We sell teaching equipment to schools, labs and small workshops from a catalogue, and it has no printer that a beginner can run alone. We want a desktop delta 3D printer, a type that also lets a class watch three axes work together.

1. It prints 1.75 mm PLA in 0.1 mm layers, in a space at least 160 mm across and 180 mm high.
2. The head moves at 100 mm/s anywhere over that area.
3. Printed parts are true to 0.3 mm over 100 mm.
4. It stands on 350 x 350 mm of desk under a shelf at 600 mm, and weighs at most 5 kg.
5. It runs on our stock 12 V, 60 W desktop supply with a 5.5 x 2.5 mm plug.
6. It works without a computer, from a full-size SD card. One control starts and stops a job, and it pauses when filament runs out. Set-up is over USB-B.
7. The user never levels the bed. The print area takes a 20 N push when a part is prised off.
8. The nozzle reaches 270 °C, to clear blockages. A 12 mm test finger coming from the side can't touch hot metal.
9. If the head hits a print, nothing breaks, and a pupil puts it right without tools.
10. A school technician can reach the electronics without dismantling the machine. Rooms are at 15 to 30 °C.
11. We plan 3,000 a year, at no more than 200 euro each in parts and labour.
12. We run a print farm with a small assembly bench. Our printers take pieces up to 350 x 350 mm, and all tooling together may cost 30,000 euro.

# The design

## What the numbers ask

I plan for a head of 0.13 kg, six arms of 25 g and 0.05 kg of drag from wires and tube: 0.33 kg in all. At 2 m/s² that pushes the frame sideways with 0.7 N. If one tower lifted everything and its own 0.11 kg carriage, it would need 0.44 x (9.8 + 2) = 5.2 N. Strength is easy; stiffness, heat and cost decide the design.

## Choices that shape the machine

| Question | Taken | Rejected, and why |
|---|---|---|
| Uprights | The six guide rods are the frame | Three 20 x 20 aluminium columns add 3 x 0.48 m x 0.5 kg/m = 0.7 kg, which uses up the 5 kg |
| Filament motor | On the base, pushing through a tube | On the head, its 0.28 kg raises the moving mass from 0.33 to 0.61 kg |
| Bed | Unheated | At 0.3 W/cm², 201 cm² takes 60 W, the whole supply |
| Base | Printed in one piece | I put a mould of 305 x 275 mm with side openings above the whole tooling budget |

The cost aim also favours three identical towers and no separate frame.

## Arms for the far edge

The upper ball joints stand on radius 124 mm and the lower ones on 31 mm. With the nozzle 80 mm from the centre, the farthest arm spans 93 + 80 = 173 mm sideways. The flatter it lies, the faster its carriage must run.

| Arm | Carriage speed for 100 mm/s | Machine height |
|---|---|---|
| 190 mm | 220 mm/s | 515 mm |
| 212 mm | 141 mm/s | 537 mm |
| 240 mm | 104 mm/s | 565 mm |

The drives give 180 mm/s, so 190 mm fails. An arm of 240 mm slows the carriages more than they need and adds rod length, and longer rods sway more. I take 212 mm.

## Making six rods stand still

Each tower has two 8 mm rods, 45 mm apart, with 473 mm free between base and top frame. Held against tilting at both ends, six rods resist sway with 6 x 12EI/L³ = 28 N/mm. If the top only locates them, that falls to 7 N/mm.

So the base grips each rod over about 41 mm in a reamed socket, which a screw draws shut. The top frame is bonded on with epoxy, 9 mm deep. Plastic sockets give a little, and I expect about 13 N/mm, or 0.05 mm of sway under 0.7 N. One jig guides the reaming of the base and the drilling of the top frame, so both get the same pattern.

## Tower drives

A NEMA 17 motor in each corner turns a 20-tooth pulley with a 6 mm GT2 belt: 40 mm a turn, or 12.5 µm a microstep at 1/16 step.

| Per tower | Needed | Available |
|---|---|---|
| Running force | 5.2 N plus friction | 0.166 N m / 6.37 mm = 26 N |
| Holding force | below 5 N | 0.30 N m / 6.37 mm = 47 N |
| Speed | 141 mm/s | 180 mm/s |
| Bush load | about 2 x 15 N + 2 x 15 N x 23 / 45 mm = 45 N over two | 431 N each |

Two screws under the base pull each motor mount down to tension its belt. The 3 mm of travel takes up 6 mm of belt.

## Joints that let go

Screwed rod ends would pass a crash on to the arms. Instead, 10 mm steel balls sit in acetal cups, each with a magnet behind. I expect about 15 N of pull-off. After a crash the pupil snaps the arms back on.

## Keeping 270 °C away from plastic

A stainless neck, 3 mm outside and 2 mm inside, joins the heater block to its heat sink. From 270 to 50 °C it passes 0.016 x 3.9 mm² x 220 / 2.15 mm = 6.4 W of the heater's 30 W. A 30 mm fan cools the sink, and its air leaves downward between the block and an ABS skirt. A silicone sock keeps that air off the block, and a bright steel sheet shields the fan. The nozzle stands only 1.5 mm below the skirt.

## A bed that feels the nozzle

The aluminium plate rests on three force sensors, so the machine can measure the bed by touch. Three sprung studs hold it down with 2.5 N each, and run in radial slots. With a 20 N push 80 mm out, toward a sensor, that sensor carries 0.75 x 20 + 4 = 19 N; it is rated for 20 N.

## Feeding from the wall

A toothed 12 mm wheel on a fourth motor drives the filament. A sprung lever presses a bearing against it with 29 N x 27.5 / 15.5 mm = 52 N. A roller switch ahead of the wheel senses the filament's end.

## Pieces

| Pieces | Material | Process, and what it asks |
|---|---|---|
| Base, board tray, card tray | PETG | Printed; bridged counterbores, reamed rod sockets |
| Top frame, corner covers | PLA | Printed; away from the heat, so the cheap material will do, unless the screens of need 8 keep it too warm |
| Motor mounts | ABS | Printed on the motor's face |
| Carriages | PETG | Printed upright in fine layers for the belt teeth; bush seats reamed |
| Feeder body and lever, loom clip | PETG | Printed flat or with bores upright |
| Head body, neck clamp, cap, skirt | ABS | Printed; near the hot end |
| Arms / ball cups | ABS / acetal | Moulded in small tools; draft |
| Bed plate | Aluminium 5052-H32 | Laser-cut, rim chamfered |
| Print sheet | Polycarbonate | Die-cut |
| Heat sink, heater block | Aluminium 6061-T6 | Turned; milled |
| Heat break, drive wheel | Stainless 303 | Turned; wheel also hobbed |
| Nozzle | Brass C360 | Turned, hexagon milled |
| Block sock | Silicone | Press-moulded; leaning walls |
| Fan shield | Stainless 304 | Laser-cut |
| Bed and feeder springs | Spring steel | Coiled |
| Controller and card boards | FR4 | Reflowed |

Rods, bushes, motors, pulleys, belts, bearings, balls, magnets, sensors, switches, fans, heater, thermistor and button are bought.

## Wires

No switch wire climbs a tower: each home switch is wired through its own two rods, with solder tags at their ends. The head's wires and the feed tube share one 8 mm wrap, guided by a clip on the rear rods. Cable ties anchor the wrap in the base and under the head. The number of ways keys the plugs by kind: a motor's or fan's plug doesn't fit a sensor's socket.

## Assembly and service

1. Fit button, fan and feeder to the base.
2. Seat the rods and tighten their jaws from inside, before the motors block the way.
3. Add the motors on their mounts, then sensors, bed, clip and carriages.
4. Bond on the top frame with the carriages at the top, which keeps the rods at their pitch.
5. Thread and tension the belts, and close the corners.
6. Snap on arms and head, lead in the loom, and close the card board's tray, then the controller's.

Four screws under the base release either tray with its board. The card board lies under the bed, out of reach from above, so it has a floor hatch of its own. Rods and top frame come out only as one unit.

## Check against the brief

| Need | Verdict |
|---|---|
| 1 Print space, layers | Met: carriages need -298 to -29 mm from home and have -320 to +9; a layer is 8 microsteps |
| 2 100 mm/s | Met: 141 of 180 mm/s at the worst edge |
| 3 0.3 mm over 100 mm | To be tested |
| 4 Size, mass | Missed so far: size and mass hold only without the screens of need 8 and the filament spool, for which the model has no holder: 305 x about 290 mm with the loom at rest, 537 mm high, 4.3 kg. A holder must be worked out that keeps the spool, beside the screens, within 350 x 350 mm and under the shelf. Holder and screens may add 0.7 kg, which is to be checked: about 1 m x 0.48 m of 1 mm polycarbonate alone weighs 0.6 kg |
| 5 Supply | Met: heater 2.5 A, drivers 1.2 A, fans 0.2 A and logic below 0.2 A make 4.1 of 5 A |
| 6 Card, button, USB, run-out | Hardware provided; firmware to be tested |
| 7 No levelling, 20 N | Touch reading to be tested. A 20 N push puts 19 N on a sensor rated for 20 N and on its rubber pad, which is a hard one for 2.5 kg: the load is 19 / 9.8 = 1.9 kg, and the common 1 kg pad would be overloaded by 90%. A print's own weight comes on top, which can take the sensor over 20 N, so sensors with a higher rating must be fitted and tested; the model still has the 20 N ones |
| 8 270 °C | To be tested; I estimate 25 W of the heater's 30 W |
| 8 Finger guard | Missed at the nozzle's tip, which stands 1.5 mm below the skirt; the block is guarded from the side. Clear screens must close all sides, passing outside the carriages and the head, which itself reaches beyond the base's sides, with a door that stays locked while the nozzle is hot; their distance from the moving head and loom has to be worked out, and the warmth they hold round the PLA top frame tested. The model below has none of the changes I ask for here, and it can't be released without them |
| 9 Crash | To be tested |
| 10 Access, room | Access met: controller and card board each come out through the floor on their own tray. Room not shown: motors near 55 °C are an estimate to be tested at 30 °C |
| 11 Cost | Not costed; printed frame, rods as uprights and the cold bed serve it. Parts and labour have to be added up against 200 euro, and the printing hours of 3,000 sets a year compared with what the farm can give |
| 12 Shop limits | Largest print 305 x 275 mm, met; tooling not costed: moulds, cutting die and jigs have to be priced against 30,000 euro |

Weak spots I accept, except where I ask for a change:

- The top frame grips only 9 mm of rod.
- A 20 N push on a bed corner tips the plate (20 x 59 = 1,180 N mm against about 770) until washers stop it after 0.6 mm of lift. The sensor beside that corner and its pad then carry about 27 N, which the stronger sensors must bear too; the pads are rated for 2.5 kg, or 24.5 N, so stronger pads must be fitted as well.
- The skirt may reach 75 °C when a blockage is cleared; the door's lock must wait for it too.
- The button is a logic input, not an emergency stop. A latching switch must itself cut the 12 V to heater and drivers and leave the fan running; whether the head then sinks is to be tested. Its place within reach and its wiring for 2.5 + 1.2 = 3.7 A, more than one 3 A way of a plug carries, have to be worked out; the model doesn't have it.
- The base is one long print, which a first article must prove.

design.py (build123d, millimetres) builds the pieces and their assembly, and ends with product, the parts list, where each made piece names the folder of its shop programs. Its other words: bodies: what moves as one, the first standing still; joins: how the copies of a body hold; joints: a tree, each at 0 in the pose drawn; stops: copies that meet at the end of a range; loops: pins that close a linkage; couples: gears, screws, belts and cables; followers: pushed along until they touch; springs: their two ends; cables: drawn only; order: each copy with the way it comes from, and how far; show: about six seconds of the product at work; carries: the load of its use; yearly: how many are made in a year; spec: the ratings, loads, sizes and flows of such a product; drives: what moves each axis; tools: tool points with their payload. Part 1 of 4:

FILE: design.py
"""Linear delta filament printer: three belt-driven carriages on twin rods carry a hotend on six magnetic arms. It stands homed."""
from math import acos, atan2, cos, degrees, hypot, pi, radians, sin, sqrt, tan

from build123d import *


# Delta geometry. Towers and walls are described as the rear tower stands: y outward, x across.
TOWER_TURNS = (120, 240, 0)  # A front left, B front right, C rear
TOWER_R, ROD_PITCH = 147, 45
UPPER_BALL_R, LOWER_BALL_R, ARM_L = 124, 31, 212
CARRIAGE_Z = 502  # height of the upper balls
ARM_SPAN = UPPER_BALL_R - LOWER_BALL_R
ARM_SLOPE = degrees(acos(ARM_SPAN / ARM_L))
HEAD_Z = CARRIAGE_Z - ARM_L * sin(radians(ARM_SLOPE))  # height of the lower balls
TRAVEL = (-320, 9)
SIDES = (-1, 1)
PUSH_FIT, SLIDE_FIT, LEAD_IN = 0.2, 0.3, 0.5  # printed fits
LAYER = 0.2
EDGE_BREAK, THREAD_CHAMFER = 0.3, 0.6  # cut edges
M3, M3_PITCH, M3_CLOSE, M3_CLEAR, M3_HEAD, M3_HEAD_CLOSE = 3, 0.5, 3.2, 3.4, 6.2, 6
M3_NUT, M3_WASHER = (5.5, 2.4, 4), (3.2, 7, 0.5)  # across flats, hexagon, height with its nylon ring; bore, diameter, thickness
LARGE_WASHER, TAPPING_PILOT = (3.2, 9, 0.8), 2.3  # ISO 7093 M3: bore, diameter, thickness
SMALL_PILOT, SMALL_HOLE, SMALL_HEAD = 1.8, 2.5, 4.6  # for 2.2 mm tapping screws
INSERT_D, INSERT_L, INSERT_HOLE = 4, 4, 6.5

# Base
SIDE, CORNER_R, BASE_H = 104, 38, 47.5
WALL, FLOOR_T = 3, 2
FOOT_D, FOOT_H, FOOT_AT = 10, 3, (40, 104)  # rubber feet grip the table and let air in underneath
FLOOR, BASE_TOP = FOOT_H + FLOOR_T, FOOT_H + BASE_H
BLOCK_TOP, PILLAR_Y, PULLEY_WELL = 49.5, 124, (19, 19)  # corner block, and its well for pulley and belt, open at both ends
COLLAR_D, COLLAR_TOP = 10.2, 53.4
JAW_SLIT, JAW_HINGE, JAW_FOOT = 1, 2.5, 17  # each rod's socket is slit down to the jaw's foot, and a screw draws the jaw shut
JAW_SCREW_AT, JAW_SCREW_L, JAW_NUT_Y = (14.5, 137.5, 40), 20, 152.5  # seats of the screw's head and of its lock nut
TAG_GROOVE_W, TAG_GROOVE_L, TAG_GROOVE_TURN = 3.8, 35, 34
CARD_X, CARD_Z, CARD_SLOT, CARD_BEVEL = 23, 27, (28, 3.4), 0.8  # passes an SD card, 24 x 2.1
BUTTON_X, BUTTON_Z, BUTTON_HOLE = 63, 26.5, 19.2
BUTTON_NUT_SEAT = (30, 28)
GRAIN_X, GRAIN_PITCH, GRAIN_DEPTH = (-60, 35), 2, 0.3
FEEDER_TURN, BOARD_TURN = -60, 60  # the right rear wall and the left rear wall
LOOM_HOLE_X, LOOM_HOLE_Z, LOOM_HOLE_D, LOOM_HOLE_TURN = -62, 29, 10, 45
VENTS, VENT_PITCH, VENT, VENT_Z = 11, 8, (3, 14), 37
FLOOR_VENTS, FLOOR_VENT_L = 4, 28  # under each motor
BASE_FAN, BASE_FAN_X, BASE_FAN_Z, GRILLE_BARS, GRILLE_PITCH = (40, 32, 3.5, 37.4, 21), 52, 27.5, 7, 5  # fan: side, screw pitch, hole, bore, hub
BASE_FAN_SCREW, BASE_FAN_CLEAR = (4.2, 9.5), 4.6
BOSS_D, BOSS_PILOT_L = 7, 8.6

# Bed
PLATE_Z, PLATE_T, SHEET_T = 52, 3.04, 0.5  # levelled sheet, flat within 0.3; it floats 1.5 over the rim, and sinks less than 0.15 there under its full load
PLATE_ROD_HOLE, PLATE_SLOT = 11.2, (24, 8.5)
SHEET_SIDE, SHEET_END, SHEET_CORNER = 103, 136, 1
BED_Z = PLATE_Z + PLATE_T + SHEET_T
SENSOR_X, SENSOR_D, SENSOR_T, SENSOR_TAIL, SENSOR_TURN = -37.5, 10, 0.3, (13, 5), -120  # each lies beside a stud and its spring
SHELF_W, SHELF_T = 7, 1  # under a sensor
PAD_D, PAD_T = 8, 2.2
STUD_AT, STUD_D, STUD_L, STUD_POST_D = (-32, 113), 4.2, 16, 14  # clinched under the sheet; three radial slots locate the plate within 0.1
STUD_END, BED_LIFT = PLATE_Z + PLATE_T - STUD_L, 0.6  # a washer on each stud stops the plate while it is still on the collars
BED_SPRING_D, BED_SPRING_WIRE, BED_SPRING_COILS, BED_SPRING_L, BED_SPRING_FREE = 6, 0.5, 6, 8, 12  # each draws the plate onto the sensors with 2.5 N

# Rods and top frame. A rod is clamped in the base and bonded in the top frame. Its chamfers sit in cones, and a screw holds a tag on each end, metal to metal.
ROD_D, ROD_L, ROD_Z, ROD_THREAD_L, ROD_CHAMFER = 8, 525, 10, 10, 1
SPACER_D, SPACER_L, WASHER_ROOM = ROD_D - 2 * ROD_CHAMFER, 3, LARGE_WASHER[1] + 2 * SLIDE_FIT
TOP_Z, TOP_T, TOP_BAR, TOP_INNER_R = 526, 11, 20, 32
SNUG = 0.03  # the seats of rods in the base, and of bushes in the carriages, are reamed so much under size
ROD_RELIEF = 1.2  # the reamer's run-out at the foot of a base socket
GLUE_GAP, ROD_BOSS_D = 0.2, 12.4  # a top socket's play for epoxy, as drilled in the base's jig, and its boss in the wiring tray
JIG_HOLE_AT, JIG_HOLE = (26, 140), (3, 6)  # under the top frame, beside each rod: diameter, depth
ROD_SOCKET, TOP_INNER_Y = ROD_Z + ROD_L - TOP_Z, 2 * (SIDE - TOP_BAR) - TOP_INNER_R
TRAY_FLOOR, TRAY_Y, TRAY_RIM, TRAY_LEDGE, COVER_T = 7.4, 141.5, 3, 1.2, 1  # wiring tray in each corner
COVER_SCREW, COVER_SINK, COVER_PILOT_L = (-12.6, 145.3), 2, 5.6
TAG_T, TAG_RING, TAG_L, TAG_W, TAG_EYE, TOP_TAG_TURN = 0.3, 5.5, 12, 3, 1.4, 40  # solder tag M3
IDLER_Z, IDLER_SLOT, IDLER_NUT_Y, IDLER_GAP = 529.3, (16, 9.7), 154, M3_WASHER[2]
IDLER_HEAD_Y, IDLER_HOLE_L = TOP_INNER_Y + 1, 27
HOME_X, HOME_OUT, HOME_LEDGE = 13.3, 2, 0.9  # home switch: place, how far its case stands out of the frame, and its seat

# Stepper: NEMA 17 flange, 40 long
MOTOR_S, MOTOR_L, MOTOR_P, MOTOR_CH, MOTOR_FRONT, MOTOR_REAR = 42.3, 40, 31, 4.5, 8, 9
MOTOR_PILOT, MOTOR_PILOT_H, MOTOR_THREAD_L, MOTOR_LEAD_Z = 22, 2, 4.5, -34.6
SHAFT_D, SHAFT_L, SHAFT_FLAT, SHAFT_FLAT_L = 5, 24, 2, 15
MOTOR_Y, MOTOR_Z, MOTOR_GAP = 128, 28, 1
MOUNT_T, MOUNT_CORNER, MOUNT_GRIP, MOUNT_EAR_X, MOUNT_EAR, MOUNT_EAR_H = 7, 2, 4, 26, 5, 26
EAR_Z, MOUNT_NUT_Z, MOUNT_SCREW_Z = 20, 26, 8  # underside of the ears, seats of the nuts and of the screws' heads
TAKE_UP = 1.5  # the mount slides so far each way, which is three teeth of belt in all
MOTOR_HOLES = [(sx * MOTOR_P / 2, sy * MOTOR_P / 2) for sx in SIDES for sy in SIDES]

# Belt drive: GT2, 6 wide, 20 teeth
BELT_PITCH, BELT_W, BELT_BACK, BELT_LAND, BELT_TOOTH = 2, 6, 0.38, 0.26, (0.58, 0.3, 0.7)  # tooth: half root, half tip, height
PULLEY_TEETH, PULLEY_OD, PULLEY_D, PULLEY_HUB, PULLEY_FLANGE, PULLEY_FACE = 20, 12.2, 16, 7, 1, 7
PITCH_R = PULLEY_TEETH * BELT_PITCH / (2 * pi)
PULLEY_Z = TOWER_R - MOTOR_Y - PULLEY_HUB - PULLEY_FLANGE - PULLEY_FACE / 2  # along the shaft
BEARING_BORE, BEARING_D, BEARING_W, BEARING_RACE, BEARING_FLANGE = 3, 10, 4, 5.2, (11.5, 1)  # 623 and F623
IDLER_R = BEARING_D / 2 + BELT_LAND + BELT_TOOTH[2]
IDLER_X = PITCH_R - IDLER_R  # keeps the driven strand plumb

# Carriage, heights from its balls
CARRIAGE_TOP, CARRIAGE_H, CARRIAGE_D, CARRIAGE_PLATE = 12, 47, 18, (57, 9.3, 0.8)
BUSH_D, BUSH_L, BUSH_GROOVE = 15, 45, (5, 1.1, 0.35)  # long ball bush for 8 mm shaft; its ring grooves: from the end, width, depth
BUSH_RELIEF, BUSH_LUG, BUSH_LUG_T, BUSH_LUG_ARC = 2.5, 0.9, 0.6, 60  # the reamer's run-out, and the lug that is staked over the bush's end
HORN_D, HORN_L, HORN_WEB = (6.6, 16), 18, 9
WEB_OUTLINE = [(-17, 4), (-15, CARRIAGE_TOP), (-7, CARRIAGE_TOP), (-7, -2)]  # from the rods' plane and the balls' height
BELT_LOWER_END, BELT_UPPER_END, BELT_KNEES, BELT_JOG, BELT_KNEE_R, BELT_GRIP_GAP = -17, -26.5, (-6.5, -13.5), 5, 4, 0.1
RETURN_SLOT = (4, 8)

# Ball joints and arms, lengths from the ball's centre
BALL_D, BALL_FLAT, BALL_THREAD_L, BALL_GRIP, BALL_HEAD_ROOM, BALL_SLOPE = 10, 4.2, 6.5, 5, 9, 60
ARM_TIP, SHANK_W, SHANK_T, SHANK_R, SHANK_DRAFT, RECESS_W, RECESS_H = 2.3, 9.3, 7, 1.2, 0.3, 5.2, 1.5
BULB = [(5.9, ARM_TIP), (7.1, 4.6), (7.9, 10), (7.5, 16), (6.3, 22), (4.8, 28), (3.2, 33)]  # radius, length
WINDOW_AT, WINDOW = 9, (4.6, 1.8)
ARM_SPINS = (90, 90, 0)
MAGNET_D, MAGNET_L, MAGNET_AT, MAGNET_BORE, POCKET_DRAFT = 10, 10, 5.3, 10.05, 0.55  # the bore at its floor, and degrees
POCKET_MOUTH = MAGNET_BORE + 2 * (MAGNET_AT + MAGNET_L - ARM_TIP) * tan(radians(POCKET_DRAFT))
CUP_D, CUP_HOLE, CUP_PLAY = 10.2, 4.4, 0.02
CUP_FLAT = 4.6  # from the axis: the gate's stub stands on this flat, clear of the arm's pocket
LIP_BORE, LIP_T = 9.5, 0.6  # the lip that is staked over the cup
CUP_AT = ARM_TIP + LIP_T
ARM_CORE = (7.4, 2.4, 31)  # cored hole behind the magnet: two diameters and its end

# Head, heights from its balls
HEAD_R, HEAD_BACK, HEAD_CORNER, SEAM_Z, SEAM = 18.7, 24, 4, 24.5, 0.4
PLATFORM_Z = (-11.5, -4, -0.5)  # underside, rim, foot of the shell
PLATFORM_RIM, PLATFORM_FOOT = (29, 38.5), (22, 26)  # toward a tower, between two towers
SEAT_PROFILE = [(3.3, BALL_FLAT), (6.5, 6), (6.5, 14)]  # boss under a ball: radius, depth
CAP_ROWS = [(SEAM, 0.05), (4, 0.9), (8, 2.8), (10.3, 4.7), (11.5, 6.6)]  # height, inset
SKIRT_ROWS = [(0, 0.3), (5, 0.6), (9, 1.8), (11.6, 3.3), (13, 4.5)]  # depth, inset
SKIRT_WALL, SKIRT_FOOT, SKIRT_NOTCH = 1.6, 1.2, (20, 8)
SKIRT_SCREW, SKIRT_LUG = (14.2, 19.8), 2
HOOK_H, HOOK_BARB, HOOK_ARC, HOOK_PLAY = 3.6, 1.2, 24, 0.1  # holds up the skirt's front
CHIMNEY_AT, CHIMNEY_D, CHIMNEY_BORE, CHIMNEY_TOP, CHIMNEY_BLEND = (-23, 6.5), 11, 8.4, 21.5, 4
TIE_POCKET_H = 6  # under the chimney, for the loom's tie
FOOT_BLEND, FOOT_BLEND_BACK = 3, 12  # from the shell to the platform
SIGN_R, SIGN_Z, SIGN_CORNER, SIGN_DEPTH = 11, 12, 1.5, 0.4  # three-cornered recess in the front of the shell
DUCT_R, DUCT_FRONT, DUCT_TOP = 13.5, 3, 16.5
DUCT_FLARE, DUCT_BACK = 1.5, 17  # round the heater block it is wider
HEAD_FAN, FAN_T, FAN_BLADES, FAN_STRUT = (30, 24, 3.2, 27.6, 16), 10, 7, 1.8
FAN_S, FAN_P, *_, FAN_HUB = HEAD_FAN
FAN_Y, FAN_Z, FAN_WINDOW, FAN_WIRE_HOLE = 12.5, SEAM_Z - SLIDE_FIT - FAN_S / 2, 26.5, 3.4
FAN_SLOT, LEAD_GROOVE = (FAN_S + 0.8, FAN_T + 0.6), (1.4, 4)  # takes a fan that is 0.3 over size; its leads pass down a groove: depth, width
FAN_PAD, FAN_PAD_FITTED = (10, 6, 3), 2  # foam that holds the fan down
SHIELD_T, SHIELD_CORNER = 0.3, 1
FAN_FLOOR = FAN_Z - FAN_S / 2 - SHIELD_T
SADDLE_R, CLAMP_GAP, CLAMP_BACK = 13.8, 0.5, 13
CAP_SCREW_X, CAP_SCREW_Z, CAP_SCREW_Y = 9.8, 29.2, 18.5

# Hotend: groove mount 16 / 12 x 6, M6 in the block and M7 x 1 in the sink, for 1.75 mm filament
SINK_TOP = SEAM_Z + CAP_ROWS[-1][0]
FLANGE_D, FLANGE_T, NECK_D, NECK_L, COLLAR_T = 16, 3.7, 12, 6, 3
FINS, FIN_D, FIN_T, FIN_GAP, SINK_CORE = 11, 22, 1, 1.5, 10
FIN_TOP = FLANGE_T + NECK_L + COLLAR_T + FIN_T + 2 * FIN_GAP  # under the sink's top
SINK_L = FIN_TOP + FINS * FIN_T + (FINS - 1) * FIN_GAP
TUBE_D, TUBE_BORE, COLLET_BORE, COLLET_L, MELT_BORE = 4, 4.2, 7, 6, 2
HOT_THREAD, COLD_THREAD, HOT_PITCH, SINK_THREAD_L = 6, 7, 1, 11.5
BREAK_COLD, BREAK_NECK, BREAK_NECK_D, BREAK_HOT = 14, 2.15, 3, 4.7  # the sink's hole is BREAK_COLD deep: the break is screwed tight on its floor
BREAK_L = BREAK_HOT + BREAK_NECK + BREAK_COLD
BREAK_NOSE_D, BREAK_NOSE_L, TUBE_SOCKET_D, TUBE_SOCKET_L, ENTRY_D, ENTRY_L = 5.7, 3.5, 4.1, 4, 2.8, 0.7  # plain nose, the feed tube's socket, and a 60 degree entry
BLOCK_W, BLOCK_H, BLOCK_Y, BLOCK_CORNER = 16, 11.5, (-8.5, 11), 3.5  # it ends short of the fan, and leaves 3 of air between its sock and all that is printed
SOCK_T, SOCK_LIP, SOCK_NOZZLE_HOLE, SOCK_PLAY = 1.5, 1, 8.6, 0.4
SOCK_WALL, SOCK_DRAFT = 1.2, 3  # its wall at the floor, and how the outside leans from there, in degrees
HEATER_D, HEATER_L, HEATER_Y, HEATER_Z, SET_SCREW_L = 6, 20, 7, 6, 3
THERMISTOR_D, THERMISTOR_BORE, THERMISTOR_L, THERMISTOR_X, THERMISTOR_Y, THERMISTOR_Z = 3, 3.1, 15, 5.5, -5.6, 5.5
NOZZLE_AF, NOZZLE_HEX, NOZZLE_CONE, NOZZLE_STEM, NOZZLE_TIP, NOZZLE_BORE = 7, 3, 2, 7.5, 1.2, 0.4
NOZZLE_CONE_D, NOZZLE_RELIEF, NOZZLE_LAND, NOZZLE_FUNNEL = 6, (4.6, 1.5), 0.8, 0.48  # the funnel is a drill's point
BLOCK_Z = SINK_TOP - SINK_L - BREAK_NECK - BLOCK_H  # its underside
NOZZLE_Z = BLOCK_Z + BLOCK_H - BREAK_HOT - NOZZLE_STEM - NOZZLE_HEX - NOZZLE_CONE  # its tip
NECK_Z = (SINK_TOP - FLANGE_T - NECK_L, SINK_TOP - FLANGE_T)

# Feeder, from its motor's face: x toward the rear, y up, z outward
FEEDER_Z, FEEDER_WALL, FEEDER_OUT, FEEDER_ROOF, FEEDER_SEAT = 27, 8, 25, 20.5, 21
FEEDER_X, FEEDER_Y, FEEDER_R = (-23.5, 29), (-23, 23), 4
INLET_X, INLET_H = -29.5, 24  # a lobe for the run-out switch
WHEEL_MODULE, WHEEL_TEETH, WHEEL_FACE, WHEEL_HUB_D, WHEEL_HUB, WHEEL_Z = 0.4, 28, 5.5, 10, 6, 8.3
WHEEL_D = WHEEL_MODULE * (WHEEL_TEETH + 2)
FILAMENT_D, BITE, NIP = 1.75, 0.15, 0.4  # how deep the teeth sink in, and the gap that the lever's stop leaves with no filament
FILAMENT_Z, FILAMENT_BORE, GUIDE_BORE, FUNNEL_D, FUNNEL_L = 16.5, 2.2, 2.8, 6, 4
FILAMENT_Y = BITE - (WHEEL_D + FILAMENT_D) / 2
PINCH_Y = -WHEEL_D / 2 - NIP - BEARING_D / 2
PIVOT, LEVER_HUB_D, LEVER_X, LEVER_SWING = (MOTOR_P / 2, -MOTOR_P / 2), 11, (13.5, 21.5), 9
LEVER_AT_WORK = degrees((FILAMENT_D - BITE - NIP) / PIVOT[0])  # how far the filament lifts it off its stop
FORK_GAP, FORK_TOP, FORK_FIT, PIN_L = BEARING_D / 2 + 0.4, 22.4, 0.02, 12  # the fork holds the pinch bearing's pin at both ends
FORK = [(-7.6, -15.4), (9.5, -15.4), (9.5, -7.4), (-2.2, -7.4), (-5, -10.4), (-7.6, -10.4)]
LEVER_NOSE = [(LEVER_X[0], -2.2), (7.5, -2.2), (FORK_GAP, -3.6), (FORK_GAP, FORK[0][1])]  # its funnel takes the filament straight from the nip
INLET_NOSE = [(-4.8, 0), (-4.8, -8.9), (-5.4, -9.9), (-8.6, -9.9)]  # guides the filament up to the nip
SLEEVE_D, SLEEVE_L, SLEEVE_BOSS_D, SLEEVE_BOSS_Z = 6, 15, 10, 18.5  # the lever's pivot, a spacer for M3
SLEEVE_Z = FEEDER_SEAT - SLEEVE_L
LEVER_Z = FEEDER_WALL + SLIDE_FIT
TAB_Y, TAB_OUT, TAB_BEVEL = (23.8, 27.8), 23.5, 4.8  # the bevel keeps the tab 1.6 off the bed plate
SPRING_Y, SPRING_Z, SPRING_X, SPRING_D, SPRING_WIRE, SPRING_COILS, SPRING_FREE = 12, 14.5, (-6, 15.5), 7, 1, 9, 25  # 5.2 N a mm: 52 N on the filament
# The run-out switch leans so that its roller moves square to the filament, whose end lifts it coming from either side: by 1.6 to 2, of which 1.5 trip it and 2.1 are allowed.
RUNOUT_HINGE, RUNOUT_TILT, RUNOUT_ROOM = (-21.3, -4.65), -27, (-6.5, 6.2)
RUNOUT_WIRE_AT, RUNOUT_PILOT = (-24, 4.8), (1.5, 4.7)
RUNOUT_WINDOW = (-22.5, -17.5)  # where the filament passes the switch's hinge
RUNOUT_FUNNEL, RUNOUT_FUNNEL_L = (4.2, 1.8), (2.4, 4.6)  # mouth and throat; length at the window and at the roller
LEVER_ROOM, PINCH_ARM_W, SPRING_NUB = 1.5, 10, 1.3
FITTING_THREAD, FITTING_PITCH, FITTING_THREAD_L, FITTING_AF, FITTING_H = 6, 1, 5, 10, 14.5  # push-in fitting M6 for 4 mm tube
FITTING_INSERT = (7, 6)  # heat-set insert M6: diameter, length

# Lever microswitch 13 x 6
SWITCH_L, SWITCH_H, SWITCH_T, SWITCH_FOOT, SWITCH_PITCH, SWITCH_HOLE = 12.8, 6.5, 5.8, 1.5, 6.5, 2
SWITCH_HINGE, SWITCH_LEVER, SWITCH_LIFT, SWITCH_PINS, SWITCH_PIN_L = (-5.4, 5.3), (10.8, 3.2), 12.5, (-5.08, 0, 5.08), 3.5
SWITCH_PLUNGER, SWITCH_SWING = (-1.5, 1.6, 2.06), 12  # place, diameter, length; degrees
SWITCH_BLADE_T, ROLLER_D, ROLLER_RISE, ROLLER_SWING = 0.3, 4.8, 3.4, 10.5  # the run-out switch has a roller on its lever

# Push button, 19 mm barrel
BUTTON_BARREL, BUTTON_BEZEL, BUTTON_BEZEL_H, BUTTON_CAP, BUTTON_RING = 19, 22, 2, 14.5, 16.9
BUTTON_THREAD_L, BUTTON_DEPTH, BUTTON_TAB_L, BUTTON_TRAVEL, BUTTON_PANEL, BUTTON_NUT_T = 16, 30, 7, 2.5, 2, 3
BUTTON_TABS = [(-4.75, 0), (0, 0), (4.75, 0), (0, -4.75), (0, 4.75)]

# Loom clip, from the middle of the rear rods
CLIP_Z, CLIP_H, CLIP_T, CLIP_CORNER = 118.5, 25, 16, 5
CLIP_WINDOW, CLIP_PLAY, CLIP_SLIT = (20, 9, 2), 0.1, 1  # the belt's window, with its corners
CLIP_FLOAT = 0.4  # the right rod's bore is a slot, which takes so much error of the pitch each way
CLIP_SCREW_X, CLIP_SCREW_Y, CLIP_PILOT_L = 14.3, 3, 7.1
CLIP_EYE, CLIP_EYE_D, CLIP_EYE_BORE = ((-28.5, 12), (-38.5, 7)), 13, 9  # the loom's eye at the bottom and at the top
LOOM_D = 8
TIE_W, TIE_T, TIE_HEAD, TIE_INSIDE = 2.5, 1, (5, 4.7, 3.6), 9  # a cable tie at each end of the loom, too large for the wall's hole and for the chimney

# Boards. Sockets are JST XH: reference, ways, place, turn.
# The count of ways keys them: sensors 2, fans 3, motors 4, button 5, card 8. The last way of a fan's and of the button's stays empty.
PCB_T, PCB_HOLE, PCB_CORNER = 1.6, 3.2, 3
CONTROLLER, CONTROLLER_Z, HATCH_GAP = (110, 80), 13, 1.5
HATCH = [size + 2 * HATCH_GAP for size in CONTROLLER]  # in the floor: the controller comes out downward on its tray
CONTROLLER_Y = SIDE - WALL - HATCH[1] / 2
HATCH_SCREWS, HATCH_EAR_D, HATCH_BOSS = [(sx * 61.5, sy * 34.5) for sx in SIDES for sy in SIDES], 8, (12, 8)
CONTROLLER_HOLES = [(x, y) for x in (-51, 0, 51) for y in (-36, 36)]
USB_X, USB_WINDOW, JACK_X, JACK_WINDOW = 15, (14, 13), 36, (11, 13)  # for USB-B and a 5.5 x 2.5 barrel plug
HEATER_TERMINAL = (48.5, 21)
SOCKETS = {"motor A": (4, -38, -35, 0), "motor B": (4, -13, -35, 0), "motor E": (4, 13, -35, 0), "motor C": (4, 37, -35, 0),
           "home A": (2, -50.5, -26, 90), "bed A": (2, -50.5, -16, 90), "home B": (2, -50.5, -6, 90), "bed B": (2, -50.5, 4, 90),
           "button": (5, -50.5, 17, 90), "card": (8, -33, 35, 0), "home C": (2, 40, 6, 90), "bed C": (2, 50.5, -26, 90),
           "run-out": (2, 50.5, -16, 90), "thermistor": (2, 50.5, -6, 90), "fan": (3, 50.5, 4.5, 90), "base fan": (3, -25.5, -35, 0)}
WAYS = {2: "Two", 3: "Three", 4: "Four", 5: "Five", 8: "Eight"}
CARD_BOARD, CARD_RISE = (44, 52), 1.5  # the card's middle lies CARD_RISE above the board
CARD_BOARD_Y, CARD_BOARD_Z = -SIDE + WALL + 0.5 + CARD_BOARD[1] / 2, CARD_Z - CARD_RISE - PCB_T
CARD_HOLES = [(sx * 18.2, y) for sx in SIDES for y in (-22, 22)]
CARD_HATCH = (CARD_BOARD[0] + 2 * HATCH_GAP, CARD_BOARD[1] + 1)  # in the floor, up to the front wall: the card board comes out downward too
CARD_HATCH_SCREWS = [(sx * 28.5, sy * 19.5) for sx in SIDES for sy in SIDES]
CARD_SOCKET, CARD_PEGS = (8, 0, 21.5, 0), [(-11.5, -3.125, 1.1), (9.5, -3.125, 1.6)]  # the SD socket's pegs: place and hole
XH_PITCH, XH_END, XH_W, XH_H, XH_WALL, XH_PLUG_TOP = 2.5, 2.45, 5.75, 7, 0.8, 9.8

LOW = (Align.CENTER, Align.CENTER, Align.MIN)
HIGH = (Align.CENTER, Align.CENTER, Align.MAX)


# ---------------------------------------------------------------- shared outlines

def facing(origin, normal, x_dir=None):
    """The place whose z points along normal."""
    return Plane(origin=origin, x_dir=x_dir, z_dir=normal).location


def outward(y, z, x=0):
    """A place on a tower or wall whose z points outward and whose y points up."""
    return facing((x, y, z), (0, 1, 0), (-1, 0, 0))


def slanted(origin, slope):
    """A place whose z points outward and up at that slope."""
    return facing(origin, (0, cos(radians(slope)), sin(radians(slope))), (1, 0, 0))


def triangle(side, radius, z=0):
    """The machine's plan: three sides at that distance from the centre, with round corners."""
    with BuildSketch(Plane.XY.offset(z)) as outline:
        RegularPolygon(side, 3, major_radius=False, rotation=90)
        fillet(outline.vertices(), radius)
    return outline.sketch


def hexagon(to_tower, between, z=0, radius=0):
    """A triangle with its corners cut off."""
    with BuildSketch(Plane.XY.offset(z)) as outline:
        RegularPolygon(between, 3, major_radius=False, rotation=90)
        RegularPolygon(to_tower, 3, major_radius=False, rotation=-90, mode=Mode.INTERSECT)
        if radius:
            fillet(outline.vertices(), radius)
    return outline.sketch


def corner_segment(inset, start, z=0):
    """What lies beyond y = start in the rear corner, inset from the outline."""
    with BuildSketch(Plane.XY.offset(z)) as outline:
        add(triangle(SIDE - inset, CORNER_R - inset))
        with Locations((0, start)):
            Rectangle(2 * SIDE, SIDE, align=(Align.CENTER, Align.MIN), mode=Mode.INTERSECT)
        fillet(outline.vertices().group_by(Axis.Y)[0], 1)
    return outline.sketch


def d_shape(radius, back, z, corner=HEAD_CORNER, front=0):
    """The head's plan: round in front and flat behind."""
    with BuildSketch(Plane.XY.offset(z)) as outline:
        with BuildLine():
            ThreePointArc((-radius, -front), (0, -front - radius), (radius, -front))
            FilletPolyline((radius, -front), (radius, back), (-radius, back), (-radius, -front), radius=corner)
        make_face()
    return outline.sketch


def half_section(points):
    """A profile of (radius, z) points, to be revolved about z."""
    with BuildSketch(Plane.XZ) as section:
        Polygon(*points, align=None)
    return section.sketch


def socket_bore(d, depth):
    """A blind bore down from z = 0 with a lead-in at its mouth."""
    with BuildPart() as bore:
        revolve(half_section([(0, 0), (0, -depth), (d / 2, -depth), (d / 2, -LEAD_IN), (d / 2 + LEAD_IN, 0)]), Axis.Z)
    return bore.part


def bridge_steps(hole, bore):
    """A slot and a square, one layer each, upward from a counterbore's roof: the printer bridges it without support."""
    with BuildPart() as steps:
        Cylinder(bore / 2, LAYER, align=LOW)
        Box(hole, bore, LAYER, align=LOW, mode=Mode.INTERSECT)
        Box(hole, hole, 2 * LAYER, align=LOW)
    return steps.part


def teardrop(d, length):
    """A lying hole along z with a pointed roof toward y, which prints without support."""
    with BuildPart() as hole:
        Cylinder(d / 2, length, align=LOW)
        with Locations(Rot(0, 0, 45)):
            Box(d / 2, d / 2, length, align=Align.MIN)
    return hole.part


def rod_seat(play, depth):
    """The room for a rod, which runs up z from its end face, and for the spacer or screw under it."""
    narrow, wide = (SPACER_D + PUSH_FIT) / 2, (ROD_D + play) / 2
    with BuildPart() as seat:
        revolve(half_section([(0, -SPACER_L), (narrow, -SPACER_L), (narrow, PUSH_FIT / 2), (wide, ROD_CHAMFER + play / 2), (wide, depth - EDGE_BREAK), (wide + EDGE_BREAK, depth), (0, depth)]), Axis.Z)
    return seat.part


FLIP = Rot(180, 0, 0)
TOWERS = [Rot(0, 0, turn) for turn in TOWER_TURNS]
RODS = [tower * Pos(side * ROD_PITCH / 2, TOWER_R) for tower in TOWERS for side in SIDES]
MOUNT_SCREWS = [tower * Pos(side * MOUNT_EAR_X, MOTOR_Y + MOUNT_T / 2, MOUNT_SCREW_Z) for tower in TOWERS for side in SIDES]
LOWER_ENDS = [rod * Pos(0, 0, ROD_Z) * Rot(0, 0, -90 + side * TAG_GROOVE_TURN) * FLIP for rod, side in zip(RODS, SIDES * 3)]  # z points away from the rod, x along its tag
UPPER_TAGS = [rod * Pos(0, 0, ROD_Z + ROD_L) * Rot(0, 0, 90 + side * TOP_TAG_TURN) for rod, side in zip(RODS, SIDES * 3)]
LOWER_TAGS = [end * Pos(0, 0, SPACER_L + LARGE_WASHER[2]) for end in LOWER_ENDS]
JAW_SCREWS = [tower * outward(*JAW_SCREW_AT[1:], side * JAW_SCREW_AT[0]) for tower in TOWERS for side in SIDES]  # z points to the nut
JAW_NUTS = [screw * Pos(0, 0, JAW_NUT_Y - JAW_SCREW_AT[1]) for screw in JAW_SCREWS]
STUDS = [tower * Pos(*STUD_AT) * Rot(0, 0, degrees(atan2(STUD_AT[1], STUD_AT[0]))) for tower in TOWERS]  # x points away from the bed's centre
COVER_SCREW_AT = Pos(*COVER_SCREW, COVER_T - COVER_SINK)  # from the cover's underside
FEEDER = Rot(0, 0, FEEDER_TURN) * outward(SIDE - FEEDER_WALL, FEEDER_Z)
RUNOUT_WIRE = Pos(*RUNOUT_WIRE_AT, FEEDER_WALL)
CONTROLLER_AT = Rot(0, 0, BOARD_TURN) * Pos(0, CONTROLLER_Y, CONTROLLER_Z)
CARD_BOARD_AT = Pos(CARD_X, CARD_BOARD_Y, CARD_BOARD_Z)
HATCH_AT = Rot(0, 0, BOARD_TURN) * Pos(0, CONTROLLER_Y, FOOT_H)
CARD_HATCH_AT = Pos(CARD_X, CARD_BOARD_Y, FOOT_H)
TRAY_SCREWS = [HATCH_AT * Pos(screw) for screw in HATCH_SCREWS] + [CARD_HATCH_AT * Pos(screw) for screw in CARD_HATCH_SCREWS]
CONTROLLER_BOSSES, CARD_BOSSES = [CONTROLLER_AT * Pos(hole) for hole in CONTROLLER_HOLES], [CARD_BOARD_AT * Pos(hole) for hole in CARD_HOLES]
BASE_FAN_AT = Rot(0, 0, FEEDER_TURN) * facing((BASE_FAN_X, SIDE - WALL, BASE_FAN_Z), (0, -1, 0), (-1, 0, 0))  # it blows outward, and its leads leave at the top
BASE_FAN_SCREWS = [BASE_FAN_AT * Pos(sx * BASE_FAN[1] / 2, sy * BASE_FAN[1] / 2, -WALL) * FLIP for sx in SIDES for sy in SIDES]
BUTTON = facing((BUTTON_X, -SIDE, BUTTON_Z), (0, -1, 0), (1, 0, 0))
LOOM_HOLE = Rot(0, 0, FEEDER_TURN) * Pos(LOOM_HOLE_X, SIDE - WALL / 2, LOOM_HOLE_Z) * Rot(0, 0, LOOM_HOLE_TURN) * outward(0, 0)


# ---------------------------------------------------------------- frame

def corner_block():
    """One corner of the base: a block for the rods, with room for the motor and two upright slots for its mount."""
    slot = (2 * (MOUNT_EAR_X + MOUNT_EAR) + SLIDE_FIT, MOUNT_T + SLIDE_FIT)
    middle = MOTOR_Y + MOUNT_T / 2
    with BuildPart() as block:
        extrude(corner_segment(WALL / 2, PILLAR_Y, FOOT_H), BLOCK_TOP - FOOT_H)
        with Locations((*STUD_AT, FLOOR)):  # a web to the post of the bed's stud
            Box(STUD_POST_D, PILLAR_Y - STUD_AT[1], BLOCK_TOP - FLOOR, align=(Align.CENTER, Align.MIN, Align.MIN))
        with BuildSketch(Plane.YZ.offset(STUD_AT[0])):  # and a shelf for the bed's sensor, from there to the wall
            with Locations((PILLAR_Y, BLOCK_TOP)):
                Polygon((0, 0), (-SHELF_W, 0), (-SHELF_W, -SHELF_T), (0, -SHELF_T - SHELF_W), align=None)
        extrude(amount=-SIDE)
        extrude(triangle(SIDE - WALL / 2, CORNER_R - WALL / 2), BLOCK_TOP, mode=Mode.INTERSECT)
        with Locations((0, middle + slot[1] / 2, FLOOR)):
            Box(MOTOR_S + 2 * MOTOR_GAP, MOTOR_L, BASE_H, align=(Align.CENTER, Align.MAX, Align.MIN), mode=Mode.SUBTRACT)
        with Locations((0, middle, EAR_Z - TAKE_UP)):
            Box(*slot, BASE_H, align=LOW, mode=Mode.SUBTRACT)
        with BuildSketch(Plane.XY.offset(BLOCK_TOP - LEAD_IN)):
            with Locations((0, middle)):
                Rectangle(*slot)
        extrude(amount=LEAD_IN, taper=-45, mode=Mode.SUBTRACT)
        with Locations(*[(side * ROD_PITCH / 2, TOWER_R, BLOCK_TOP) for side in SIDES]):  # collars keep the bed plate off the rods
            Cylinder(COLLAR_D / 2, COLLAR_TOP - BLOCK_TOP, align=LOW)
        chamfer(block.edges().group_by(Axis.Z)[-1], EDGE_BREAK)
        with Locations((0, TOWER_R, JAW_FOOT)):  # a slit through both sockets, and a relief beside each, free two jaws
            Box(ROD_PITCH, JAW_SLIT, BASE_H, align=LOW, mode=Mode.SUBTRACT)
            with GridLocations(ROD_PITCH + ROD_D + 2 * JAW_HINGE + JAW_SLIT, 0, 2, 1):
                Box(JAW_SLIT, TOWER_R - middle, BASE_H, align=(Align.CENTER, Align.MAX, Align.MIN), mode=Mode.SUBTRACT)
    return block.part


def stud_guide():
    """Up through a post of the base: room for a bed stud's washer, the cone that stops it, room for the spring, and the radial slot."""
    wide, narrow = WASHER_ROOM / 2 + PUSH_FIT, BED_SPRING_D / 2 + 2 * PUSH_FIT
    cone, seat = STUD_END + BED_LIFT + LARGE_WASHER[1] / 2, STUD_END + BED_SPRING_L
    with BuildPart() as guide:
        revolve(half_section([(0, 0), (wide, 0), (wide, cone - wide), (narrow, cone - narrow), (narrow, seat), (0, seat)]), Axis.Z)
        with BuildSketch(Plane.XY.offset(seat)) as slot:
            SlotOverall(2 * narrow - PUSH_FIT, STUD_D + PUSH_FIT)
        extrude(amount=BLOCK_TOP - seat)
        extrude(Pos(0, 0, BLOCK_TOP - seat - LEAD_IN) * slot.sketch, LEAD_IN, taper=-45)
    return guide.part


def hatch_outline(hatch, screws, play=0, z=0):
    """A tray's plan with its four ears, grown by play."""
    with BuildSketch(Plane.XY.offset(z)) as outline:
        RectangleRounded(*[size - 2 * (SLIDE_FIT - play) for size in hatch], PCB_CORNER - HATCH_GAP + play)
        for x, y in screws[2:]:
            with Locations((0, y)):
                SlotCenterToCenter(2 * x, HATCH_EAR_D + 2 * play)
    return outline.sketch


def grain():
    """What the grained field takes from the front wall and the right corner."""
    with BuildPart() as grooves:
        with BuildSketch(*[Plane.XY.offset(FOOT_H + GRAIN_PITCH * k) for k in range(1, int(BASE_H / GRAIN_PITCH))]):
            add(triangle(SIDE + 1, CORNER_R + 1))
            add(triangle(SIDE - GRAIN_DEPTH, CORNER_R - GRAIN_DEPTH), mode=Mode.SUBTRACT)
        extrude(amount=GRAIN_PITCH / 2)
        with BuildSketch(Plane.XZ.offset(SIDE - CORNER_R)):
            Polygon((GRAIN_X[0], BASE_TOP), (GRAIN_X[1], FOOT_H), (2 * SIDE, FOOT_H), (2 * SIDE, BASE_TOP), align=None)
        extrude(amount=SIDE, mode=Mode.INTERSECT)
    return grooves.part


def make_base():
    with BuildPart() as base:
        extrude(triangle(SIDE, CORNER_R, FOOT_H), BASE_H)
        chamfer(base.edges().group_by(Axis.Z)[0], LEAD_IN)
        extrude(triangle(SIDE - WALL, CORNER_R - WALL, FLOOR), BASE_H, mode=Mode.SUBTRACT)
        with Locations(*TOWERS):
            add(corner_block())
            with Locations((0, MOTOR_Y + MOUNT_T + SLIDE_FIT / 2)):
                Box(*PULLEY_WELL, BASE_TOP, align=(Align.CENTER, Align.MIN, Align.MIN), mode=Mode.SUBTRACT)
        with Locations(*[rod * Pos(0, 0, ROD_Z) for rod in RODS]):  # rod sockets, screwed from below
            add(rod_seat(-SNUG, COLLAR_TOP - ROD_Z), mode=Mode.SUBTRACT)
            with Locations((0, 0, ROD_CHAMFER)):
                Cylinder((ROD_D + SLIDE_FIT) / 2, ROD_RELIEF, align=LOW, mode=Mode.SUBTRACT)
        with Locations(*JAW_SCREWS):  # the jaws' screws are turned from inside, before the motors go in
            add(teardrop(M3_HEAD, MOUNT_GRIP), rotation=(0, 180, 0), mode=Mode.SUBTRACT)
            add(teardrop(M3_CLEAR, JAW_SCREW_L + 1), mode=Mode.SUBTRACT)
        with Locations(*[nut * Pos(0, -M3_NUT[0] / sqrt(3)) for nut in JAW_NUTS]):  # their nuts drop in from above
            Box(M3_NUT[0] + PUSH_FIT, BASE_H, M3_NUT[2] + PUSH_FIT, align=(Align.CENTER, Align.MIN, Align.MIN), mode=Mode.SUBTRACT)
        with Locations(*[end * Pos(0, 0, SPACER_L) for end in LOWER_ENDS]):  # room for the washers, and ways for the home switch wires
            Cylinder(WASHER_ROOM / 2, ROD_Z, align=LOW, mode=Mode.SUBTRACT)
            Box(TAG_GROOVE_L, TAG_GROOVE_W, ROD_Z, align=(Align.MIN, Align.CENTER, Align.MIN), mode=Mode.SUBTRACT)
            add(bridge_steps(SPACER_D + PUSH_FIT, WASHER_ROOM), rotation=(180, 0, 0), mode=Mode.SUBTRACT)
        with Locations(*MOUNT_SCREWS):  # the screws that tension the belts are turned from below
            Cylinder(M3_HEAD_CLOSE / 2, MOUNT_SCREW_Z, align=HIGH, mode=Mode.SUBTRACT)
            Cylinder(M3_CLEAR / 2, EAR_Z - MOUNT_SCREW_Z, align=LOW, mode=Mode.SUBTRACT)
            add(bridge_steps(M3_CLEAR, M3_HEAD_CLOSE), mode=Mode.SUBTRACT)
        with Locations(*STUDS):
            with Locations((0, 0, FLOOR)):
                Cylinder(STUD_POST_D / 2, BLOCK_TOP - FLOOR, align=LOW)
            add(stud_guide(), mode=Mode.SUBTRACT)
        with Locations(*[screw * Pos(0, 0, FLOOR_T) for screw in TRAY_SCREWS]):  # the two hatches, with bosses over their trays' ears
            Cylinder(HATCH_BOSS[0] / 2, HATCH_BOSS[1], align=LOW)
            Cylinder(INSERT_D / 2, INSERT_HOLE, align=LOW, mode=Mode.SUBTRACT)
        for place, hatch, screws in ((HATCH_AT, HATCH, HATCH_SCREWS), (CARD_HATCH_AT, CARD_HATCH, CARD_HATCH_SCREWS)):
            extrude(place * hatch_outline(hatch, screws, SLIDE_FIT), FLOOR_T, mode=Mode.SUBTRACT)
            with Locations(place * Pos(0, 0, FLOOR_T)):
                Box(*hatch, HATCH_BOSS[1], align=LOW, mode=Mode.SUBTRACT)
        with BuildSketch():  # air comes in under each motor
            with Locations(*[tower * Pos(0, MOTOR_Y - MOTOR_L / 2) for tower in TOWERS], Rot(0, 0, FEEDER_TURN) * Pos(0, SIDE - FEEDER_WALL - MOTOR_L / 2)):
                with GridLocations(VENT_PITCH, 0, FLOOR_VENTS, 1):
                    SlotOverall(FLOOR_VENT_L, VENT[0], rotation=90)
        extrude(amount=FLOOR, mode=Mode.SUBTRACT)
        with BuildSketch(Plane(BASE_FAN_AT)):  # and leaves through the fan's grille
            with GridLocations(GRILLE_PITCH, 0, GRILLE_BARS, 1):
                Rectangle(VENT[0], BASE_FAN[0])
            Circle(BASE_FAN[3] / 2, mode=Mode.INTERSECT)
            with GridLocations(BASE_FAN[1], BASE_FAN[1], 2, 2):
                Circle(BASE_FAN_CLEAR / 2)
        extrude(amount=-WALL, mode=Mode.SUBTRACT)
        with Locations(FEEDER):  # NEMA 17 face for the feeder's motor
            with Locations((0, FLOOR - FEEDER_Z)):
                Box(MOTOR_S, BASE_TOP - FLOOR, FEEDER_WALL - WALL / 2, align=(Align.CENTER, Align.MIN, Align.MIN))
            add(teardrop(MOTOR_PILOT + SLIDE_FIT, FEEDER_WALL), mode=Mode.SUBTRACT)
            with Locations(*MOTOR_HOLES):
                Cylinder(M3_CLEAR / 2, FEEDER_WALL, align=LOW, mode=Mode.SUBTRACT)
            with Locations((*MOTOR_HOLES[3], MOUNT_GRIP)):
                Cylinder(M3_HEAD / 2, FEEDER_WALL, align=LOW, mode=Mode.SUBTRACT)
            with Locations((*PIVOT, SLEEVE_Z)):
                Cylinder((SLEEVE_D + PUSH_FIT) / 2, FEEDER_WALL, align=LOW, mode=Mode.SUBTRACT)
            with Locations(RUNOUT_WIRE):
                Cylinder(M3_CLEAR / 2, 2 * FEEDER_WALL, mode=Mode.SUBTRACT)
        with Locations(LOOM_HOLE):
            Cylinder(LOOM_HOLE_D / 2, 2 * LOOM_HOLE_D, mode=Mode.SUBTRACT)
        with BuildSketch(Plane.XZ.offset(SIDE)):
            with Locations((CARD_X, CARD_Z)):
                Rectangle(*CARD_SLOT)
            with Locations((BUTTON_X, BUTTON_Z)):
                Circle(BUTTON_HOLE / 2)
                with Locations((0, BUTTON_HOLE / 2)):  # a flat crown that the printer can bridge, behind the bezel
                    Trapezoid(BUTTON_HOLE / sqrt(2), BUTTON_HOLE / 2 * (1 - 1 / sqrt(2)), 45, align=(Align.CENTER, Align.MAX))
        extrude(amount=-WALL, mode=Mode.SUBTRACT)
        with BuildSketch(Plane.XZ.offset(SIDE - CARD_BEVEL)):  # the card slot's bevelled mouth
            with Locations((CARD_X, CARD_Z)):
                Rectangle(*CARD_SLOT)
        extrude(amount=CARD_BEVEL, taper=-45, mode=Mode.SUBTRACT)
        with Locations(BUTTON * Pos(0, 0, -BUTTON_PANEL)):  # seat of the button's nut
            Cone(BUTTON_NUT_SEAT[0] / 2, BUTTON_NUT_SEAT[1] / 2, WALL - BUTTON_PANEL, align=HIGH, mode=Mode.SUBTRACT)
        with BuildSketch(Plane(Rot(0, 0, BOARD_TURN) * outward(SIDE, 0))):  # sockets and vents
            for x, window in ((USB_X, USB_WINDOW), (JACK_X, JACK_WINDOW)):
                with Locations((-x, CONTROLLER_Z + PCB_T - LEAD_IN)):
                    Rectangle(*window, align=(Align.CENTER, Align.MIN))
            with Locations((0, VENT_Z)):
                with GridLocations(VENT_PITCH, 0, VENTS, 1):
                    SlotOverall(VENT[1], VENT[0], rotation=90)
        extrude(amount=-WALL, mode=Mode.SUBTRACT)
        add(grain(), mode=Mode.SUBTRACT)
    return base.part


def make_board_tray():
    """Closes the hatch and carries the controller; air comes in through it under the drivers."""
    with BuildPart() as tray:
        extrude(hatch_outline(HATCH, HATCH_SCREWS), FLOOR_T)
        with Locations(*[(*hole, CONTROLLER_Z - FOOT_H) for hole in CONTROLLER_HOLES]):
            Cylinder(BOSS_D / 2, CONTROLLER_Z - FLOOR, align=HIGH)
            Cylinder(TAPPING_PILOT / 2, BOSS_PILOT_L, align=HIGH, mode=Mode.SUBTRACT)
        with BuildSketch():
            with Locations((0, -CONTROLLER[1] / 4)):
                with GridLocations(VENT_PITCH, 0, VENTS, 1):
                    SlotOverall(VENT[1], VENT[0], rotation=90)
            with Locations(*HATCH_SCREWS):
                Circle(M3_CLEAR / 2)
        extrude(amount=FLOOR_T, mode=Mode.SUBTRACT)
    return tray.part


def make_card_tray():
    """Closes the hatch at the front wall and carries the card board."""
    with BuildPart() as tray:
        extrude(hatch_outline(CARD_HATCH, CARD_HATCH_SCREWS), FLOOR_T)
        with Locations(*[(*hole, CARD_BOARD_Z - FOOT_H) for hole in CARD_HOLES]):
            Cylinder(BOSS_D / 2, CARD_BOARD_Z - FLOOR, align=HIGH)
            Cylinder(TAPPING_PILOT / 2, BOSS_PILOT_L, align=HIGH, mode=Mode.SUBTRACT)
        with BuildSketch():
            with Locations(*CARD_HATCH_SCREWS):
                Circle(M3_CLEAR / 2)
        extrude(amount=FLOOR_T, mode=Mode.SUBTRACT)
    return tray.part


def make_motor_mount():
    """Carries a tower's motor on its NEMA 17 face. Its ears slide in the base, and two screws in lock nuts draw it down against the belt."""
    with BuildPart() as mount:
        with BuildSketch():
            RectangleRounded(MOTOR_S, MOTOR_S, MOUNT_CORNER)
            with Locations((0, EAR_Z - MOTOR_Z)):
                Rectangle(2 * (MOUNT_EAR_X + MOUNT_EAR), MOUNT_EAR_H, align=(Align.CENTER, Align.MIN))
        extrude(amount=MOUNT_T)
        with Locations(Rot(180, 0, 0)):
            add(socket_bore(MOTOR_PILOT + PUSH_FIT, MOUNT_T), mode=Mode.SUBTRACT)
        with Locations(*[(x, y, MOUNT_T) for x, y in MOTOR_HOLES]):
            CounterBoreHole(M3_CLEAR / 2, M3_HEAD / 2, MOUNT_T - MOUNT_GRIP)
        with Locations(*[facing((side * MOUNT_EAR_X, 0, MOUNT_T / 2), (0, 1, 0)) for side in SIDES]):
            Cylinder(M3_CLEAR / 2, MOTOR_S, mode=Mode.SUBTRACT)
        with Locations(*[(side * MOUNT_EAR_X, MOUNT_NUT_Z - MOTOR_Z) for side in SIDES]):
            Box(M3_NUT[0] + PUSH_FIT, M3_NUT[2] + PUSH_FIT, MOUNT_T, align=(Align.CENTER, Align.MIN, Align.MIN), mode=Mode.SUBTRACT)
    return mount.part

def make_bed_plate():
    with BuildPart() as plate:
        with BuildSketch():
            add(triangle(SIDE, CORNER_R))
            with Locations(*RODS):
                Circle(PLATE_ROD_HOLE / 2, mode=Mode.SUBTRACT)
            with Locations(*[tower * Pos(0, TOWER_R) for tower in TOWERS]):
                SlotOverall(*PLATE_SLOT, mode=Mode.SUBTRACT)
            with Locations(*STUDS):
                Circle(STUD_D / 2, mode=Mode.SUBTRACT)
        extrude(amount=PLATE_T)
        chamfer([edge for face in plate.faces().filter_by(Plane.XY) for edge in face.outer_wire().edges()], EDGE_BREAK)  # the hand meets the rim all round
    return plate.part


def make_bed_spring():
    return ring(BED_SPRING_D - 2 * BED_SPRING_WIRE, BED_SPRING_D, BED_SPRING_L)


def make_print_sheet():
    with BuildPart() as sheet:
        extrude(hexagon(SHEET_END, SHEET_SIDE, radius=SHEET_CORNER), SHEET_T)
    return sheet.part


def make_top_frame():
    idler_z, stack = IDLER_Z - TOP_Z, 2 * BEARING_W + IDLER_GAP
    switch_floor = SWITCH_H - HOME_OUT
    with BuildSketch() as tray:
        add(corner_segment(TRAY_RIM + TRAY_LEDGE, TRAY_Y))
        with Locations(*[(side * (ROD_PITCH + ROD_BOSS_D) / 2, TOWER_R) for side in SIDES]):  # leaves bosses that carry the rods' sockets up to the cover
            SlotCenterToCenter(ROD_BOSS_D, ROD_BOSS_D, mode=Mode.SUBTRACT)
    with BuildPart() as frame:
        extrude(triangle(SIDE, CORNER_R), TOP_T)
        extrude(triangle(SIDE - TOP_BAR, TOP_INNER_R), TOP_T, mode=Mode.SUBTRACT)
        chamfer(frame.edges().group_by(Axis.Z)[0] + frame.edges().group_by(Axis.Z)[-1], SEAM)
        for tower in TOWERS:  # wiring tray and the seat of its cover
            extrude(tower * Pos(0, 0, TRAY_FLOOR) * tray.sketch, TOP_T, mode=Mode.SUBTRACT)
            extrude(tower * corner_segment(TRAY_RIM, TRAY_Y - TRAY_LEDGE, TOP_T - COVER_T), TOP_T, mode=Mode.SUBTRACT)
        with Locations(*[rod * Pos(0, 0, ROD_SOCKET) for rod in RODS]):  # the rods are bonded in and hold the frame square; the cones take the belts' pull
            add(rod_seat(GLUE_GAP, ROD_SOCKET), rotation=(180, 0, 0), mode=Mode.SUBTRACT)
        with Locations(*[Pos(0, 0, -TOP_Z) * tag for tag in UPPER_TAGS]):  # ways for the tags
            Box(ROD_BOSS_D, TAG_W + 2 * SLIDE_FIT, COVER_T, align=(Align.MIN, Align.CENTER, Align.MIN), mode=Mode.SUBTRACT)
        with Locations(*TOWERS):
            with Locations(*[(side * JIG_HOLE_AT[0], JIG_HOLE_AT[1]) for side in SIDES]):  # a jig's pins hold the frame here while the epoxy sets
                Cylinder(JIG_HOLE[0] / 2, JIG_HOLE[1], align=LOW, mode=Mode.SUBTRACT)
            with Locations((IDLER_X, TOWER_R)):  # a kerb round the idler's slot keeps the wires off the belt
                Box(*[size + 2 * TRAY_LEDGE for size in IDLER_SLOT], TOP_T - COVER_T, align=LOW)
                Box(*IDLER_SLOT, TOP_T, align=LOW, mode=Mode.SUBTRACT)
            with Locations(*[facing((IDLER_X, TOWER_R + side * stack / 2, idler_z), (0, side, 0)) for side in SIDES]):  # pads for the inner rings
                Cone(BEARING_RACE / 2, idler_z - 0.1, (IDLER_SLOT[1] - stack) / 2, align=LOW)
            with Locations(outward(TOP_INNER_Y, idler_z, IDLER_X)):
                Cylinder(M3_CLEAR / 2, IDLER_HOLE_L, align=LOW, mode=Mode.SUBTRACT)
                Cylinder(M3_HEAD_CLOSE / 2, 2 * (IDLER_HEAD_Y - TOP_INNER_Y), mode=Mode.SUBTRACT)
            with Locations((IDLER_X, IDLER_NUT_Y)):  # nut pocket
                Box(M3_NUT[0] + PUSH_FIT, M3_NUT[2] + PUSH_FIT, TRAY_FLOOR, align=(Align.CENTER, Align.MIN, Align.MIN), mode=Mode.SUBTRACT)
            with Locations((*COVER_SCREW, TRAY_FLOOR)):
                Cylinder(SMALL_PILOT / 2, COVER_PILOT_L, align=HIGH, mode=Mode.SUBTRACT)
            with Locations((HOME_X, TOWER_R)):
                Box(SWITCH_T + PUSH_FIT, SWITCH_L + PUSH_FIT, switch_floor, align=LOW, mode=Mode.SUBTRACT)
                Box(SWITCH_T + PUSH_FIT, SWITCH_L - 2 * HOME_LEDGE, TRAY_FLOOR, align=LOW, mode=Mode.SUBTRACT)
    return frame.part


def make_corner_cover():
    """Closes a wiring tray flush with the top frame."""
    with BuildPart() as cover:
        extrude(corner_segment(TRAY_RIM + PUSH_FIT / 2, TRAY_Y - TRAY_LEDGE + PUSH_FIT / 2), COVER_T)
        with Locations(COVER_SCREW):
            Cylinder(BOSS_D / 2, TOP_T - COVER_T - TRAY_FLOOR, align=HIGH)
            Hole(SMALL_HOLE / 2)
        with Locations(*[(side * ROD_PITCH / 2, TOWER_R) for side in SIDES]):  # the heads of the tags' screws
            Hole(M3_HEAD / 2)
        with Locations(COVER_SCREW_AT):
            Cylinder(SMALL_HEAD / 2, COVER_SINK, align=LOW, mode=Mode.SUBTRACT)
            add(bridge_steps(SMALL_HOLE, SMALL_HEAD), rotation=(180, 0, 0), mode=Mode.SUBTRACT)
    return cover.part


def clip_lobe(eye, z):
    """The clip's plan from its left rod to the loom's eye."""
    rod, reach = Vector(-ROD_PITCH / 2, 0), hypot(eye[0] + ROD_PITCH / 2, eye[1])
    big, small = CLIP_T / 2 - 0.1, CLIP_EYE_D / 2
    lean = acos((big - small) / reach)
    with BuildSketch(Plane((rod.X, 0, z), (eye[0] - rod.X, eye[1], 0), (0, 0, 1))) as lobe:
        with BuildLine():
            near = ThreePointArc((big * cos(lean), big * sin(lean)), (-big, 0), (big * cos(lean), -big * sin(lean)))
            far = ThreePointArc((reach + small * cos(lean), -small * sin(lean)), (reach + small, 0), (reach + small * cos(lean), small * sin(lean)))
            Line(near @ 1, far @ 0)
            Line(far @ 1, near @ 0)
        make_face()
    return lobe.sketch


CLIP_SCREWS = [outward(CLIP_SCREW_Y, CLIP_H / 2, side * CLIP_SCREW_X) for side in SIDES]


def make_loom_clip():
    low, high = Vector(*CLIP_EYE[0], 0), Vector(*CLIP_EYE[1], CLIP_H)
    with BuildPart() as clip:
        with BuildSketch():
            RectangleRounded(ROD_PITCH + CLIP_T, CLIP_T, CLIP_CORNER)
        extrude(amount=CLIP_H)
        loft([clip_lobe(CLIP_EYE[0], 0), clip_lobe(CLIP_EYE[1], CLIP_H)])
        with Locations(facing((low + high) / 2, high - low)):
            Cylinder(CLIP_EYE_BORE / 2, 2 * CLIP_H, mode=Mode.SUBTRACT)
        with BuildSketch():
            RectangleRounded(*CLIP_WINDOW)
            Rectangle(ROD_PITCH, CLIP_SLIT)  # two screws from behind draw it shut on the rods
        extrude(amount=CLIP_H, mode=Mode.SUBTRACT)
        with Locations((-ROD_PITCH / 2, 0)):
            add(socket_bore(ROD_D + CLIP_PLAY, CLIP_H), rotation=(180, 0, 0), mode=Mode.SUBTRACT)
        with BuildSketch(Plane.XY.offset(LEAD_IN)) as slot:
            with Locations((ROD_PITCH / 2, 0)):
                SlotCenterToCenter(2 * CLIP_FLOAT, ROD_D + CLIP_PLAY)
        extrude(amount=CLIP_H, mode=Mode.SUBTRACT)
        extrude(slot.sketch, -LEAD_IN, taper=-45, mode=Mode.SUBTRACT)
        with Locations(*CLIP_SCREWS):
            Cylinder(M3_HEAD_CLOSE / 2, CLIP_T, align=LOW, mode=Mode.SUBTRACT)
            Cylinder(M3_CLOSE / 2, CLIP_SCREW_Y, align=HIGH, mode=Mode.SUBTRACT)
            Cylinder(TAPPING_PILOT / 2, CLIP_SCREW_Y + CLIP_PILOT_L, align=HIGH, mode=Mode.SUBTRACT)
    return clip.part


# ---------------------------------------------------------------- carriages, belts and arms

def belt_loop():
    """The belt's pitch line across a tower, from the carriage's balls: down to the pulley, up to the idler, and back."""
    pulley, idler = MOTOR_Z - CARRIAGE_Z, IDLER_Z - CARRIAGE_Z
    with BuildLine() as line:
        Line((PITCH_R, CARRIAGE_TOP + BELT_PITCH / 2), (PITCH_R, pulley))
        ThreePointArc((PITCH_R, pulley), (0, pulley - PITCH_R), (-PITCH_R, pulley))
        Line((-PITCH_R, pulley), (IDLER_X - IDLER_R, idler))
        ThreePointArc((IDLER_X - IDLER_R, idler), (IDLER_X, idler + IDLER_R), (PITCH_R, idler))
        Line((PITCH_R, idler), (PITCH_R, CARRIAGE_TOP + BELT_PITCH / 2))
    return line.wire()


def belt_sides(path, gap=0):
    """The back and the toothed side of a belt that lies on that pitch line, grown by gap."""
    (root, tip, height), teeth, back = BELT_TOOTH, [], []
    for k in range(int(path.length / BELT_PITCH)):
        at = (k + 0.5) * BELT_PITCH / path.length
        middle, along = path.position_at(at), path.tangent_at(at)
        inward = Vector(along.Y, -along.X)
        teeth += [middle + along * (u + gap * u / abs(u)) + inward * (BELT_LAND + h + gap) for u, h in ((-root, 0), (-tip, height), (tip, height), (root, 0))]
        back += [middle + along * u - inward * (BELT_BACK + gap) for u in (-root - gap, root + gap)]
    return [back[0], *(b for a, b, c in zip(back, back[1:], back[2:]) if (b - a).cross(c - b).length > 1e-4), back[-1]], teeth


def belt_slot(*corners):
    """A toothed slot through those corners, which locks an end of the belt."""
    with BuildLine() as line:
        FilletPolyline(*corners, radius=BELT_KNEE_R) if len(corners) > 2 else Line(*corners)
    back, teeth = belt_sides(line.wire(), BELT_GRIP_GAP)
    with BuildSketch(Plane.XZ.offset(CARRIAGE_D / 2)) as slot:
        Polygon(*back, *teeth[::-1], align=None)
    return slot.sketch
